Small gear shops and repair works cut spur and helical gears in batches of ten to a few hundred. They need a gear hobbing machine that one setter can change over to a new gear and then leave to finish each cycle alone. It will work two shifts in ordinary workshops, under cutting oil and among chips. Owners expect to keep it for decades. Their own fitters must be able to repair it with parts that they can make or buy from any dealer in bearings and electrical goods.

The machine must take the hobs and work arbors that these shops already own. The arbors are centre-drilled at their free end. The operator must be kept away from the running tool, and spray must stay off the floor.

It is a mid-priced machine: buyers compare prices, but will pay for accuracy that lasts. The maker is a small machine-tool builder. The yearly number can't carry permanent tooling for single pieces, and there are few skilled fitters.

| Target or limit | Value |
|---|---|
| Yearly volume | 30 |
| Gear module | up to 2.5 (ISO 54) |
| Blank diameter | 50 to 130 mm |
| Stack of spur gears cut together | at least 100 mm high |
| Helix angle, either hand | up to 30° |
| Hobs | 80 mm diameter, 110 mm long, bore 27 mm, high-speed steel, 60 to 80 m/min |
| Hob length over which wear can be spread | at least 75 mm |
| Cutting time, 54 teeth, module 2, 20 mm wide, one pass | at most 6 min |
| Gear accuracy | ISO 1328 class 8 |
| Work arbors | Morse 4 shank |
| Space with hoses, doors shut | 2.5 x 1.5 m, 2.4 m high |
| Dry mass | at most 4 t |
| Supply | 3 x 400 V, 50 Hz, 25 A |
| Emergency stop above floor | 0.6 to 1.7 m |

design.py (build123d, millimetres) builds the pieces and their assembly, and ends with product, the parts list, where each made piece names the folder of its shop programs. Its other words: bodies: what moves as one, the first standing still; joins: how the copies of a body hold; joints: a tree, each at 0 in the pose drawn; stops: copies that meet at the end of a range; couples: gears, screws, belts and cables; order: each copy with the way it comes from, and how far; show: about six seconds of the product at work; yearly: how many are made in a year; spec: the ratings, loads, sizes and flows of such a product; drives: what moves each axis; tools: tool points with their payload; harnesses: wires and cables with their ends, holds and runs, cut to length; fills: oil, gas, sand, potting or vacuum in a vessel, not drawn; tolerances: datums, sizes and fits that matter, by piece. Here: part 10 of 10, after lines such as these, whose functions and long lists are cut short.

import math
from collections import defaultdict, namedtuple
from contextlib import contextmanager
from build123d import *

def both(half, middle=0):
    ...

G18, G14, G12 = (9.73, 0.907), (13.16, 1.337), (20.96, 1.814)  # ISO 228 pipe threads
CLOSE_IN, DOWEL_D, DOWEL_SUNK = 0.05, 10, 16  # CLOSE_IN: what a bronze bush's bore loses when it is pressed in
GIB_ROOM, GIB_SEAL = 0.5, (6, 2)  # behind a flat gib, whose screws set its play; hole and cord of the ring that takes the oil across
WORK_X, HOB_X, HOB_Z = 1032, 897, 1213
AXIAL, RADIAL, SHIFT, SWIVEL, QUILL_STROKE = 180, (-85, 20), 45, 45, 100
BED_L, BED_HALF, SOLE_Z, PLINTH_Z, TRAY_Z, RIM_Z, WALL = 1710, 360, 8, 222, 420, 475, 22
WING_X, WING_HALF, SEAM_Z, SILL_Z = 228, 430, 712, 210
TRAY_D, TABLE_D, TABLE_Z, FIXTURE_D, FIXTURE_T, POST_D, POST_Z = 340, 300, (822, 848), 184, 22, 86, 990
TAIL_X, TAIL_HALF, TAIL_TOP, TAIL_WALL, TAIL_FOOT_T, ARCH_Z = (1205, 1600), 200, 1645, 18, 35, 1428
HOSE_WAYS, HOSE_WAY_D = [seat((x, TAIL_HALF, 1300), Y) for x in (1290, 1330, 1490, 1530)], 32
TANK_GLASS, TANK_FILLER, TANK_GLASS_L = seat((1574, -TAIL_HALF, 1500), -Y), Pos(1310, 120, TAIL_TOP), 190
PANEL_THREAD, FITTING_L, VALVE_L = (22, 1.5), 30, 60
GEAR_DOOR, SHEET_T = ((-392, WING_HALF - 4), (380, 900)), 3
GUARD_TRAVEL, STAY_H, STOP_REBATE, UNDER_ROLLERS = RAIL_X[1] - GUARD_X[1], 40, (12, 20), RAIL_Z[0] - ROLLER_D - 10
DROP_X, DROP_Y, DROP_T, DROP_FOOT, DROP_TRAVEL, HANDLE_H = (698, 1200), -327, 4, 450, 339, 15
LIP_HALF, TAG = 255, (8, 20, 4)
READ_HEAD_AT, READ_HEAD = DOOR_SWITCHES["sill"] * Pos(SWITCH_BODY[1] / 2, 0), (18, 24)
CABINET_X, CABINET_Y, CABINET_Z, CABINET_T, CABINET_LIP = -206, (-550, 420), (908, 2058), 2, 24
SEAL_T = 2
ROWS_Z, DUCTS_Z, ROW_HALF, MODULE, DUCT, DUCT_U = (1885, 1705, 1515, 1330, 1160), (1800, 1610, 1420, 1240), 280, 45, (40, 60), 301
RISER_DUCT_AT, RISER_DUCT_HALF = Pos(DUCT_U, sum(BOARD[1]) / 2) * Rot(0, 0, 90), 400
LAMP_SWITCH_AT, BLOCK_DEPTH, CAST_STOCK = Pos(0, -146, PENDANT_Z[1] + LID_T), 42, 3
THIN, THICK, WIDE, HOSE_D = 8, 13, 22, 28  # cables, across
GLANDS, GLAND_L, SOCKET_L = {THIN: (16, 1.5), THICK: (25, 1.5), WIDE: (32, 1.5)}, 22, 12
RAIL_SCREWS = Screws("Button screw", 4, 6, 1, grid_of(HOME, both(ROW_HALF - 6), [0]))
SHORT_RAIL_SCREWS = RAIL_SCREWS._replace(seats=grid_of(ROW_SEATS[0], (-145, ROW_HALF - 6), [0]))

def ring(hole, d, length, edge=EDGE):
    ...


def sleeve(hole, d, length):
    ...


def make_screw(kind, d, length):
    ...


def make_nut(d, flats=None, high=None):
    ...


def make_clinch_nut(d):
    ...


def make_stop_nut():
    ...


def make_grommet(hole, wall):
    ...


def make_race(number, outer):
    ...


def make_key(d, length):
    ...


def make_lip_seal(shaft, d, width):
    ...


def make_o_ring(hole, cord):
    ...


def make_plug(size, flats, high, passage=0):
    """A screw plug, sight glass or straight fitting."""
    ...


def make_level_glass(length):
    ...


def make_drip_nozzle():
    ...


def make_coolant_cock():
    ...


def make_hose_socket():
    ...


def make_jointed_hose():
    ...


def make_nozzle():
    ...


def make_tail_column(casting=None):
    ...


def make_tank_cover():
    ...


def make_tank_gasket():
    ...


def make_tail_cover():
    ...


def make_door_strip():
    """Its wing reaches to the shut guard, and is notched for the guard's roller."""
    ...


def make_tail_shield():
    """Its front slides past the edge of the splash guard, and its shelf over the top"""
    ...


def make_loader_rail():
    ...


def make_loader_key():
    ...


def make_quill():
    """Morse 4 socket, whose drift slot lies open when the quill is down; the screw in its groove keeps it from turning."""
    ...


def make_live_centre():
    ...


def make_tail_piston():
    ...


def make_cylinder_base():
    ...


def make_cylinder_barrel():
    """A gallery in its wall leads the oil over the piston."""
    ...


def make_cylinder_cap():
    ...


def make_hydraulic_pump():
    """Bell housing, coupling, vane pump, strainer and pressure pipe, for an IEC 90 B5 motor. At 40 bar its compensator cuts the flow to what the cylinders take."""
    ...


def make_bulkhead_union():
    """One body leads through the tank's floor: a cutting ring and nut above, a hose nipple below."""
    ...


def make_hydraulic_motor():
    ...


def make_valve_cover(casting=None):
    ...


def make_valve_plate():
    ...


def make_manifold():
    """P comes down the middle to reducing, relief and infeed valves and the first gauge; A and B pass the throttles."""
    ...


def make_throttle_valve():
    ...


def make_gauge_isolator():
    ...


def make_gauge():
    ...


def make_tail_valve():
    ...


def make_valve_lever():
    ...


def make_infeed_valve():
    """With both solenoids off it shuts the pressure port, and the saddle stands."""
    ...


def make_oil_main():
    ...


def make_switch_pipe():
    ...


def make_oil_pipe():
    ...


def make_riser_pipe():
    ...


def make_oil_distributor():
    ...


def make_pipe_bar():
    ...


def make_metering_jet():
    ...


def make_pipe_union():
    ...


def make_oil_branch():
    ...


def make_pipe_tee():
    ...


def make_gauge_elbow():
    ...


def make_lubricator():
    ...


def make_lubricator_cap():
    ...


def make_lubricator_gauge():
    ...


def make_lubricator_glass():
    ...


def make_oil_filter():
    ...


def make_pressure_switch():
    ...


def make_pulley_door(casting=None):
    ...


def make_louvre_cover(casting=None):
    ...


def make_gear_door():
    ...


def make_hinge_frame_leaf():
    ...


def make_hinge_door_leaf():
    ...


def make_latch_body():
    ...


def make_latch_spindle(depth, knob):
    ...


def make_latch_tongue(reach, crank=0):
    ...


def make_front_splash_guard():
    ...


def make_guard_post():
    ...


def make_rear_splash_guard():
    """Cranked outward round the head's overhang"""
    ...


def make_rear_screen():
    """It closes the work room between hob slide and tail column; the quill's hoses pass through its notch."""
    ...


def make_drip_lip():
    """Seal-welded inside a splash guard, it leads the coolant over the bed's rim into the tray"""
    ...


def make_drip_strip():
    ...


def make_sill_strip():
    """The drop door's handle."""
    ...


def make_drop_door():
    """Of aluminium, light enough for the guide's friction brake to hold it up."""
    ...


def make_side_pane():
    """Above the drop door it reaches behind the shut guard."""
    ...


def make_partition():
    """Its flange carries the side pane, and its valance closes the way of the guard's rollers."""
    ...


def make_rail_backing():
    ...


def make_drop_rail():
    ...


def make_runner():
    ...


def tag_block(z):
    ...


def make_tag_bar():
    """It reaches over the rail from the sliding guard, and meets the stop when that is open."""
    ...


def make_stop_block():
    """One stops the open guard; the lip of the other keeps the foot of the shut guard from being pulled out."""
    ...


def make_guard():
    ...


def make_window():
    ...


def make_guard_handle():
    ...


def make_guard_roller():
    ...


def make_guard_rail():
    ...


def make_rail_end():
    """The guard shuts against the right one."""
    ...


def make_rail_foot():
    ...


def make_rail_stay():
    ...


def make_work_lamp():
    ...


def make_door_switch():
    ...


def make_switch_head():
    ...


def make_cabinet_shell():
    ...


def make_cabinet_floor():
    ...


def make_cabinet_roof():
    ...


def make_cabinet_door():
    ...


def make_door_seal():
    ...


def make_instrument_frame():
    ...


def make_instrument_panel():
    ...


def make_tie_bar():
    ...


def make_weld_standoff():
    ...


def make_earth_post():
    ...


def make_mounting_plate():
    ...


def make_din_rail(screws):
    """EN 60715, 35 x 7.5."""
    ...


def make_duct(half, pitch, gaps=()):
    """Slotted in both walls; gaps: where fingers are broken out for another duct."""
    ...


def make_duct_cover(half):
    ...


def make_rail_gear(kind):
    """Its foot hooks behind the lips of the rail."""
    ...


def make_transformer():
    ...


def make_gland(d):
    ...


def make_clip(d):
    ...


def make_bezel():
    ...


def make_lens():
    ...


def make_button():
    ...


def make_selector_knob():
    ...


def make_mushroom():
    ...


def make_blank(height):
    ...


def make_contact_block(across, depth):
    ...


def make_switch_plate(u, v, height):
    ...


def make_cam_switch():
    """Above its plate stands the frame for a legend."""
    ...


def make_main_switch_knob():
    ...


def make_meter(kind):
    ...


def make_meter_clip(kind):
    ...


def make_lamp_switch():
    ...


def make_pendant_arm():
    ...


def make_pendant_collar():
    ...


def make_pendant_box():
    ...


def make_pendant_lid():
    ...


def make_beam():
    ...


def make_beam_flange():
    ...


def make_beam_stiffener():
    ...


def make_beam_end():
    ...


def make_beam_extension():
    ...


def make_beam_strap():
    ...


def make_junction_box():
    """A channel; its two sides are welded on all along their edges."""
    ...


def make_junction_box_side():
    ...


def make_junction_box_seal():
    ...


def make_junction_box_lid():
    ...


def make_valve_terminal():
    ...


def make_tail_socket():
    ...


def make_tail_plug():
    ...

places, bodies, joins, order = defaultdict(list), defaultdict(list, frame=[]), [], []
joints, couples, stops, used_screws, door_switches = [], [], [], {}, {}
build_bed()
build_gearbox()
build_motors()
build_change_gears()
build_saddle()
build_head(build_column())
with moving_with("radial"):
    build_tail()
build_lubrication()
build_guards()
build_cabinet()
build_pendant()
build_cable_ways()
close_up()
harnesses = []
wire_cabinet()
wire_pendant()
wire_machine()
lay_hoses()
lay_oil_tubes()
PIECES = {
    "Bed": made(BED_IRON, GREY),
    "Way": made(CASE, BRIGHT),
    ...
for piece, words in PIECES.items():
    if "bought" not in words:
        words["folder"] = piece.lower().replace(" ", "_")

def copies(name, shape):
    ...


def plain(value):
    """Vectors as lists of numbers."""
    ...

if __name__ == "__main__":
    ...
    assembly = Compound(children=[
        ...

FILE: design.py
        *copies("Dowel 10x28", ring(0, DOWEL_D, 28, 1)),  # Dowel 10x28
        *copies("Shaft seal 25", make_lip_seal(25, 52, 7)),  # Shaft seal 25
        *copies("Shaft seal 55", make_lip_seal(55, 75, 7)),  # Shaft seal 55
        *copies("Coolant cock", make_coolant_cock()),  # Coolant cock
        *copies("Hose socket", make_hose_socket()),  # Hose socket
        *copies("Jointed hose", make_jointed_hose()),  # Jointed hose
        *copies("Nozzle", make_nozzle()),  # Nozzle
        *copies("Tail column", make_tail_column()),  # Tail column
        *copies("Tank cover", make_tank_cover()),  # Tank cover
        *copies("Tank gasket", make_tank_gasket()),  # Tank gasket
        *copies("Tail cover", make_tail_cover()),  # Tail cover
        *copies("Door strip", make_door_strip()),  # Door strip
        *copies("Tail shield", make_tail_shield()),  # Tail shield
        *copies("Loader rail", make_loader_rail()),  # Loader rail
        *copies("Loader key", make_loader_key()),  # Loader key
        *copies("Quill", make_quill()),  # Quill
        *copies("Tail piston", make_tail_piston()),  # Tail piston
        *copies("Cylinder base", make_cylinder_base()),  # Cylinder base
        *copies("Cylinder barrel", make_cylinder_barrel()),  # Cylinder barrel
        *copies("Cylinder cap", make_cylinder_cap()),  # Cylinder cap
        *copies("Valve cover", make_valve_cover()),  # Valve cover
        *copies("Valve plate", make_valve_plate()),  # Valve plate
        *copies("Manifold", make_manifold()),  # Manifold
        *copies("Live centre", make_live_centre()),  # Live centre
        *copies("Hydraulic pump", make_hydraulic_pump()),  # Hydraulic pump
        *copies("Hydraulic motor", make_hydraulic_motor()),  # Hydraulic motor
        *copies("Tank level glass", make_level_glass(TANK_GLASS_L)),  # Tank level glass
        *copies("Throttle valve", make_throttle_valve()),  # Throttle valve
        *copies("Gauge isolator", make_gauge_isolator()),  # Gauge isolator
        *copies("Gauge", make_gauge()),  # Gauge
        *copies("Gauge dial", sleeve(6, 56, 1)),  # Gauge dial
        *copies("Tail valve", make_tail_valve()),  # Tail valve
        *copies("Valve lever", make_valve_lever()),  # Valve lever
        *copies("Infeed valve", make_infeed_valve()),  # Infeed valve
        *copies("Relief valve", make_plug(G12, 24, VALVE_L)),  # Relief valve
        *copies("Reducing valve", make_plug(G12, 24, VALVE_L)),  # Reducing valve
        *copies("Hose fitting", make_plug(G14, 17, FITTING_L, 7)),  # Hose fitting
        *copies("Bulkhead union", make_bulkhead_union()),  # Bulkhead union
        *copies("Gallery plug", make_plug(G18, 12, 5)),  # Gallery plug
        *copies("Expander plug", sleeve(0, 5, 5.5)),  # Expander plug
        *copies("Hose grommet", make_grommet(HOSE_WAY_D, TAIL_WALL)),  # Hose grommet
        *copies("O-ring 6", make_o_ring(*GIB_SEAL)),  # O-ring 6
        *copies("O-ring 28", make_o_ring(27.5, 3)),  # O-ring 28
        *copies("O-ring 57", make_o_ring(57.5, 3)),  # O-ring 57
        *copies("O-ring 65", make_o_ring(65, 3)),  # O-ring 65
        *copies("Oil main", make_oil_main()),  # Oil main
        *copies("Switch pipe", make_switch_pipe()),  # Switch pipe
        *copies("Oil pipe", make_oil_pipe()),  # Oil pipe
        *copies("Riser pipe", make_riser_pipe()),  # Riser pipe
        *copies("Oil distributor", make_oil_distributor()),  # Oil distributor
        *copies("Pipe bar", make_pipe_bar()),  # Pipe bar
        *copies("Lubricator", make_lubricator()),  # Lubricator
        *copies("Lubricator cap", make_lubricator_cap()),  # Lubricator cap
        *copies("Lubricator gauge", make_lubricator_gauge()),  # Lubricator gauge
        *copies("Lubricator glass", make_lubricator_glass()),  # Lubricator glass
        *copies("Oil filter", make_oil_filter()),  # Oil filter
        *copies("Pressure switch", make_pressure_switch()),  # Pressure switch
        *copies("Metering jet", make_metering_jet()),  # Metering jet
        *copies("Drip nozzle", make_drip_nozzle()),  # Drip nozzle
        *copies("Pipe union", make_pipe_union()),  # Pipe union
        *copies("Pipe tee", make_pipe_tee()),  # Pipe tee
        *copies("Gauge elbow", make_gauge_elbow()),  # Gauge elbow
        *copies("Oil branch", make_oil_branch()),  # Oil branch
        *copies("Pulley door", make_pulley_door()),  # Pulley door
        *copies("Louvre cover", make_louvre_cover()),  # Louvre cover
        *copies("Gear door", make_gear_door()),  # Gear door
        *copies("Front splash guard", make_front_splash_guard()),  # Front splash guard
        *copies("Guard post", make_guard_post()),  # Guard post
        *copies("Rear splash guard", make_rear_splash_guard()),  # Rear splash guard
        *copies("Drip strip", make_drip_strip()),  # Drip strip
        *copies("Sill strip", make_sill_strip()),  # Sill strip
        *copies("Drip lip", make_drip_lip()),  # Drip lip
        *copies("Drop door", make_drop_door()),  # Drop door
        *copies("Rear screen", make_rear_screen()),  # Rear screen
        *copies("Side pane", make_side_pane()),  # Side pane
        *copies("Partition", make_partition()),  # Partition
        *copies("Rail backing", make_rail_backing()),  # Rail backing
        *copies("Tag bar", make_tag_bar()),  # Tag bar
        *copies("Stop block", make_stop_block()),  # Stop block
        *copies("Guard", make_guard()),  # Guard
        *copies("Window", make_window()),  # Window
        *copies("Guard rail", make_guard_rail()),  # Guard rail
        *copies("Rail end", make_rail_end()),  # Rail end
        *copies("Rail foot", make_rail_foot()),  # Rail foot
        *copies("Rail stay", make_rail_stay()),  # Rail stay
        *copies("Guard handle", make_guard_handle()),  # Guard handle
        *copies("Guard roller", make_guard_roller()),  # Guard roller
        *copies("Hinge frame leaf", make_hinge_frame_leaf()),  # Hinge frame leaf
        *copies("Hinge door leaf", make_hinge_door_leaf()),  # Hinge door leaf
        *copies("Hinge pin", ring(0, 6, 60, 0.6)),  # Hinge pin
        *copies("Latch body", make_latch_body()),  # Latch body
        *copies("Latch spindle", make_latch_spindle(SHEET_T + WALL, 0)),  # Latch spindle
        *copies("Latch knob", make_latch_spindle(WING_HALF - BED_HALF + 8, 36)),  # Latch knob
        *copies("Cranked latch tongue", make_latch_tongue(45, WALL - SEAL_T - CABINET_T)),  # Cranked latch tongue
        *copies("Long latch tongue", make_latch_tongue(70)),  # Long latch tongue
        *copies("Stop nut M5", make_stop_nut()),  # Stop nut M5
        *copies("Clinch nut M5", make_clinch_nut(5)),  # Clinch nut M5
        *copies("Panel nut", make_nut(PANEL_THREAD[0], 27, 5)),  # Panel nut
        *copies("Work lamp", make_work_lamp()),  # Work lamp
        *copies("Lamp glass", sleeve(0, 152, 3)),  # Lamp glass
        *copies("Door switch", make_door_switch()),  # Door switch
        *copies("Switch head", make_switch_head()),  # Switch head
        *copies("Read head", sleeve(0, READ_HEAD[0], -READ_HEAD[1])),  # Read head
        *copies("Switch tag", tag_block((0, TAG[2]))),  # Switch tag
        *copies("Drop rail", make_drop_rail()),  # Drop rail
        *copies("Runner", make_runner()),  # Runner
        *copies("Cabinet shell", make_cabinet_shell()),  # Cabinet shell
        *copies("Cabinet floor", make_cabinet_floor()),  # Cabinet floor
        *copies("Cabinet roof", make_cabinet_roof()),  # Cabinet roof
        *copies("Cabinet door", make_cabinet_door()),  # Cabinet door
        *copies("Instrument frame", make_instrument_frame()),  # Instrument frame
        *copies("Instrument panel", make_instrument_panel()),  # Instrument panel
        *copies("Tie bar", make_tie_bar()),  # Tie bar
        *copies("Mounting plate", make_mounting_plate()),  # Mounting plate
        *copies("Pendant arm", make_pendant_arm()),  # Pendant arm
        *copies("Pendant collar", make_pendant_collar()),  # Pendant collar
        *copies("Pendant box", make_pendant_box()),  # Pendant box
        *copies("Pendant lid", make_pendant_lid()),  # Pendant lid
        *copies("Beam", make_beam()),  # Beam
        *copies("Beam flange", make_beam_flange()),  # Beam flange
        *copies("Beam end", make_beam_end()),  # Beam end
        *copies("Beam stiffener", make_beam_stiffener()),  # Beam stiffener
        *copies("Beam extension", make_beam_extension()),  # Beam extension
        *copies("Beam strap", make_beam_strap()),  # Beam strap
        *copies("Junction box", make_junction_box()),  # Junction box
        *copies("Junction box side", make_junction_box_side()),  # Junction box side
        *copies("Junction box lid", make_junction_box_lid()),  # Junction box lid
        *copies("Door seal", make_door_seal()),  # Door seal
        *copies("Junction box seal", make_junction_box_seal()),  # Junction box seal
        *copies("Weld standoff", make_weld_standoff()),  # Weld standoff
        *copies("Earth post", make_earth_post()),  # Earth post
        *copies("Weld socket", sleeve(GLANDS[THICK][0], 34, -SOCKET_L)),  # Weld socket
        *copies("DIN rail", make_din_rail(RAIL_SCREWS)),  # DIN rail
        *copies("Short DIN rail", make_din_rail(SHORT_RAIL_SCREWS)),  # Short DIN rail
        *copies("Wiring duct", make_duct(ROW_HALF, MODULE / 2)),  # Wiring duct
        *copies("Riser duct", make_duct(RISER_DUCT_HALF, MODULE / 2, [z - RISER_DUCT_AT.position.Y for z in DUCTS_Z])),  # Riser duct
        *copies("Duct cover", make_duct_cover(ROW_HALF)),  # Duct cover
        *copies("Riser duct cover", make_duct_cover(RISER_DUCT_HALF)),  # Riser duct cover
        *copies("Motor breaker", make_rail_gear("Motor breaker")),  # Motor breaker
        *copies("Circuit breaker", make_rail_gear("Circuit breaker")),  # Circuit breaker
        *copies("Power supply", make_rail_gear("Power supply")),  # Power supply
        *copies("Contactor", make_rail_gear("Contactor")),  # Contactor
        *copies("Safety relay", make_rail_gear("Safety relay")),  # Safety relay
        *copies("Control relay", make_rail_gear("Control relay")),  # Control relay
        *copies("Terminal block", make_rail_gear("Terminal block")),  # Terminal block
        *copies("Terminal strip", make_rail_gear("Terminal strip")),  # Terminal strip
        *copies("Earth bar", make_rail_gear("Earth bar")),  # Earth bar
        *copies("Transformer", make_transformer()),  # Transformer
        *copies("Gland M16", make_gland(THIN)),  # Gland M16
        *copies("Gland M25", make_gland(THICK)),  # Gland M25
        *copies("Gland M32", make_gland(WIDE)),  # Gland M32
        *copies("Gland nut M16", make_nut(16, 20, 4)),  # Gland nut M16
        *copies("Gland nut M25", make_nut(25, 30, 4)),  # Gland nut M25
        *copies("Clip 8", make_clip(THIN)),  # Clip 8
        *copies("Clip 13", make_clip(THICK)),  # Clip 13
        *copies("Clip 28", make_clip(HOSE_D)),  # Clip 28
        *copies("Bezel", make_bezel()),  # Bezel
        *copies("Red lamp", make_lens()),  # Red lamp
        *copies("Amber lamp", make_lens()),  # Amber lamp
        *copies("Blue lamp", make_lens()),  # Blue lamp
        *copies("Green lamp", make_lens()),  # Green lamp
        *copies("White lamp", make_lens()),  # White lamp
        *copies("Steel button", make_button()),  # Steel button
        *copies("Green button", make_button()),  # Green button
        *copies("Red button", make_button()),  # Red button
        *copies("Selector", make_selector_knob()),  # Selector
        *copies("Emergency stop", make_mushroom()),  # Emergency stop
        *copies("Cam switch", make_cam_switch()),  # Cam switch
        *copies("Main switch bezel", make_switch_plate(both(52), both(52), 22)),  # Main switch bezel
        *copies("Main switch", make_main_switch_knob()),  # Main switch
        *copies("Contact block", make_contact_block(30, BLOCK_DEPTH)),  # Contact block
        *copies("Switch block", make_contact_block(52, 70)),  # Switch block
        *copies("Blank", make_blank(4)),  # Blank
        *copies("Lock", make_blank(16)),  # Lock
        *copies("Lamp switch", make_lamp_switch()),  # Lamp switch
        *copies("Timer", make_meter("Timer")),  # Timer
        *copies("Timer dial", ring(28, 78, 4, 1)),  # Timer dial
        *copies("Counter", make_meter("Counter")),  # Counter
        *copies("Timer clip", make_meter_clip("Timer")),  # Timer clip
        *copies("Counter clip", make_meter_clip("Counter")),  # Counter clip
        *copies("Valve terminal", make_valve_terminal()),  # Valve terminal
        *copies("Tail socket", make_tail_socket()),  # Tail socket
        *copies("Tail plug", make_tail_plug()),  # Tail plug
        *copies("Bearing 32009 inner", make_race("32009", False)),  # Bearing 32009 inner
        *copies("Bearing 32009 outer", make_race("32009", True)),  # Bearing 32009 outer
        *copies("Bearing 32014 inner", make_race("32014", False)),  # Bearing 32014 inner
        *copies("Bearing 32014 outer", make_race("32014", True)),  # Bearing 32014 outer
        *copies("Bearing 32020 inner", make_race("32020", False)),  # Bearing 32020 inner
        *copies("Bearing 32020 outer", make_race("32020", True)),  # Bearing 32020 outer
        *copies("Bearing 6007 inner", make_race("6007", False)),  # Bearing 6007 inner
        *copies("Bearing 6007 outer", make_race("6007", True)),  # Bearing 6007 outer
        *copies("Bearing 6010 inner", make_race("6010", False)),  # Bearing 6010 inner
        *copies("Bearing 6010 outer", make_race("6010", True)),  # Bearing 6010 outer
        *copies("Bearing 6205 inner", make_race("6205", False)),  # Bearing 6205 inner
        *copies("Bearing 6205 outer", make_race("6205", True)),  # Bearing 6205 outer
        *copies("Bearing 7205 inner", make_race("7205", False)),  # Bearing 7205 inner
        *copies("Bearing 7205 outer", make_race("7205", True)),  # Bearing 7205 outer
        *copies("Bearing 32007 inner", make_race("32007", False)),  # Bearing 32007 inner
        *copies("Bearing 32007 outer", make_race("32007", True)),  # Bearing 32007 outer
        *copies("Key 5x20", make_key(14, 20)),  # Key 5x20
        *copies("Key 7x100", make_key(27, 100)),  # Key 7x100
        *copies("Key 8x18", make_key(25, 18)),  # Key 8x18
        *copies("Key 8x22", make_key(25, 22)),  # Key 8x22
        *copies("Key 8x50", make_key(25, 50)),  # Key 8x50
        *copies("Key 10x63", make_key(38, 63)),  # Key 10x63
        *copies("Key 12x36", make_key(40, 36)),  # Key 12x36
        *copies("Key 14x36", make_key(45, 36)),  # Key 14x36
        *copies("Button screw M4x6", make_screw("Button screw", 4, 6)),  # Button screw M4x6
        *copies("Button screw M5x8", make_screw("Button screw", 5, 8)),  # Button screw M5x8
        *copies("Button screw M5x12", make_screw("Button screw", 5, 12)),  # Button screw M5x12
        *copies("Button screw M5x16", make_screw("Button screw", 5, 16)),  # Button screw M5x16
        *copies("Button screw M6x12", make_screw("Button screw", 6, 12)),  # Button screw M6x12
        *copies("Cap screw M4x16", make_screw("Cap screw", 4, 16)),  # Cap screw M4x16
        *copies("Cap screw M5x16", make_screw("Cap screw", 5, 16)),  # Cap screw M5x16
        *copies("Cap screw M5x30", make_screw("Cap screw", 5, 30)),  # Cap screw M5x30
        *copies("Cap screw M5x60", make_screw("Cap screw", 5, 60)),  # Cap screw M5x60
        *copies("Cap screw M6x16", make_screw("Cap screw", 6, 16)),  # Cap screw M6x16
        *copies("Cap screw M6x20", make_screw("Cap screw", 6, 20)),  # Cap screw M6x20
        *copies("Cap screw M6x25", make_screw("Cap screw", 6, 25)),  # Cap screw M6x25
        *copies("Cap screw M6x70", make_screw("Cap screw", 6, 70)),  # Cap screw M6x70
        *copies("Cap screw M8x16", make_screw("Cap screw", 8, 16)),  # Cap screw M8x16

        *copies("Cap screw M8x20", make_screw("Cap screw", 8, 20)),  # Cap screw M8x20
        *copies("Cap screw M8x25", make_screw("Cap screw", 8, 25)),  # Cap screw M8x25
        *copies("Cap screw M10x20", make_screw("Cap screw", 10, 20)),  # Cap screw M10x20
        *copies("Cap screw M10x25", make_screw("Cap screw", 10, 25)),  # Cap screw M10x25
        *copies("Cap screw M10x35", make_screw("Cap screw", 10, 35)),  # Cap screw M10x35
        *copies("Cap screw M10x150", make_screw("Cap screw", 10, 150)),  # Cap screw M10x150
        *copies("Cap screw M12x45", make_screw("Cap screw", 12, 45)),  # Cap screw M12x45
        *copies("Cap screw M16x60", make_screw("Cap screw", 16, 60)),  # Cap screw M16x60
        *copies("Hex bolt M8x25", make_screw("Hex bolt", 8, 25)),  # Hex bolt M8x25
        *copies("Hex bolt M10x30", make_screw("Hex bolt", 10, 30)),  # Hex bolt M10x30
        *copies("Hex bolt M10x40", make_screw("Hex bolt", 10, 40)),  # Hex bolt M10x40
        *copies("Hex bolt M10x55", make_screw("Hex bolt", 10, 55)),  # Hex bolt M10x55
        *copies("Hex bolt M10x90", make_screw("Hex bolt", 10, 90)),  # Hex bolt M10x90
        *copies("Hex bolt M12x35", make_screw("Hex bolt", 12, 35)),  # Hex bolt M12x35
        *copies("Set screw M8x12", make_screw("Set screw", 8, 12)),  # Set screw M8x12
        *copies("Set screw M8x35", make_screw("Set screw", 8, 35)),  # Set screw M8x35
        *copies("Set screw M10x50", make_screw("Set screw", 10, 50)),  # Set screw M10x50
        *copies("Set screw M12x45", make_screw("Set screw", 12, 45)),  # Set screw M12x45
        *copies("Set screw M20x40", make_screw("Set screw", 20, 40)),  # Set screw M20x40
    ])

product = plain({
    "name": "Gear hobbing machine",
    "yearly": 30,
    "pieces": PIECES,
    # Differential cage, lead worm and lead gears turn for a helix, but stand with the frame here, as they do for spur gears
    # What moves inside bought controls, valves, pumps, guard rollers and live centre stays with its housing
    "bodies": bodies,
    # Keys, dowels, seals, wrapped bushes and clinch nuts are drawn to nominal size; their press fit lies in the catalogue's oversize
    "joins": joins,
    # The swivel's range is that of its scale and has no stops; its four T-bolts are slackened for setting
    # The pendant arm swings in its socket once its set screws are slackened
    "joints": joints, "stops": stops,
    # The feed clutch is open here; when its coil is on, the clutch gear drives the feed worm
    "couples": couples,
    "order": order,
    # The second of each pair is aligned and screwed down; then the dowel holes are reamed through it into the first, and the dowels are driven in
    "tolerances": {"together": [["Bed", "Column"], ["Saddle", "Tail column"], ["Carriage", "Gear cover"], ["Index wheel hub", "Index wheel rim"], ["Cylinder base", "Cylinder barrel"]]},
    # Radial: 40 bar on the ring side and on the full piston. Quill: 20 bar; its brake is the hand valve's pilot check
    "drives": [{"joint": "hob", "by": ["Main motor-1", "Main motor shaft-1"], "rated": 165, "peak": 330, "speed": 271 * 6, "brake": True},
               {"joint": "axial", "by": ["Rapid motor-1", "Rapid motor shaft-1"], "rated": 8000, "peak": 16000, "speed": 10, "brake": True},
               {"joint": "radial", "by": ["Radial cylinder-1", "Radial piston rod-1"], "rated": 5400, "peak": 7800, "speed": 20, "brake": False},
               {"joint": "shift", "by": ["Shift motor-1", "Shift motor shaft-1"], "rated": 3500, "peak": 5000, "speed": 1, "brake": False},
               {"joint": "quill", "by": ["Cylinder base-1", "Tail piston-1"], "rated": 5000, "peak": 6200, "speed": 35, "brake": True}],
    "tools": [{"on": "Fixture-1", "at": (WORK_X, 0, POST_Z), "payload_kg": 40}, {"on": "Hob arbor-1", "at": (HOB_X, 0, HOB_Z), "payload_kg": 4}],
    # Supply 3 x 400 V, 16 A, through main switch Q0. Each load has its own cable, named as its harness:
    # main motor 11 A with its brake (K12, Q1, K1, reverser S14), tail motor for the hydraulics 3.4 A (Q2, K2), lubricator 0.4 A (K2, Q5), coolant pump 0.6 A (Q3, K3),
    # rapid motor 1.4 A (K12, Q4, K4 up, K5 down). F1, T1, F2 and G1 give 24 V, 6 A for its brake (K4, K5, KT1), clutch (KT1), valve (K6, S6, S11), shift motor (F3, K9, K10), lamp (S12),
    # pendant, the axial and radial limit switches, oil pressure (K1), the switches of guard and sill (K11), and those of pulley door and gear door (K0).
    "harnesses": harnesses,
    "fills": [{"in": "Bed-1", "of": "cutting oil", "litres": 90}, {"in": "Bed-1", "of": "gear oil", "litres": 26}, {"in": "Tail column-1", "of": "hydraulic oil", "litres": 20},
              {"in": "Saddle-1", "of": "gear oil", "litres": 0.5}, {"in": "Carriage-1", "of": "gear oil", "litres": 0.1}],
    "show": [{"move": {"quill": -QUILL_STROKE, "swivel": 15}, "seconds": 1},
             {"move": {"drop door": DROP_TRAVEL, "guard": GUARD_TRAVEL}, "seconds": 0.7},
             {"move": {"radial": -30, "hob": 720}, "seconds": 1, "steady": True},
             {"move": {"axial": -150, "hob": 2160}, "seconds": 2, "steady": True},
             {"move": {"radial": 0, "axial": 0, "shift": 30}, "seconds": 1},
             {"move": {"drop door": 0, "guard": 0, "quill": 0}, "seconds": 0.8}],
    "spec": {"grams": 3_000_000,
             "size": [2000, 1320, 2080], "volts": 400, "watts": 8000,
             "mates": [["Hob spindle-1", "MT4 socket"], ["Quill-1", "MT4 socket"], ["Fixture-1", "MT4 socket"], ["Hob arbor-1", "hob arbor 27"],
                       ["Motor plate-1", "IEC 132S base"], ["Manifold-1", "NG6 subplate"], ["Pendant lid-1", "22 hole"]],
             "loads": [{"on": "Hob arbor-1", "newtons": 4000, "way": [0, 0, 1], "at": (HOB_X, 0, HOB_Z)}, {"joint": "table", "newton_metres": 600},
                       {"in": "Cylinder barrel-1", "bar": 20}, {"in": "Manifold-1", "bar": 50}]},
})
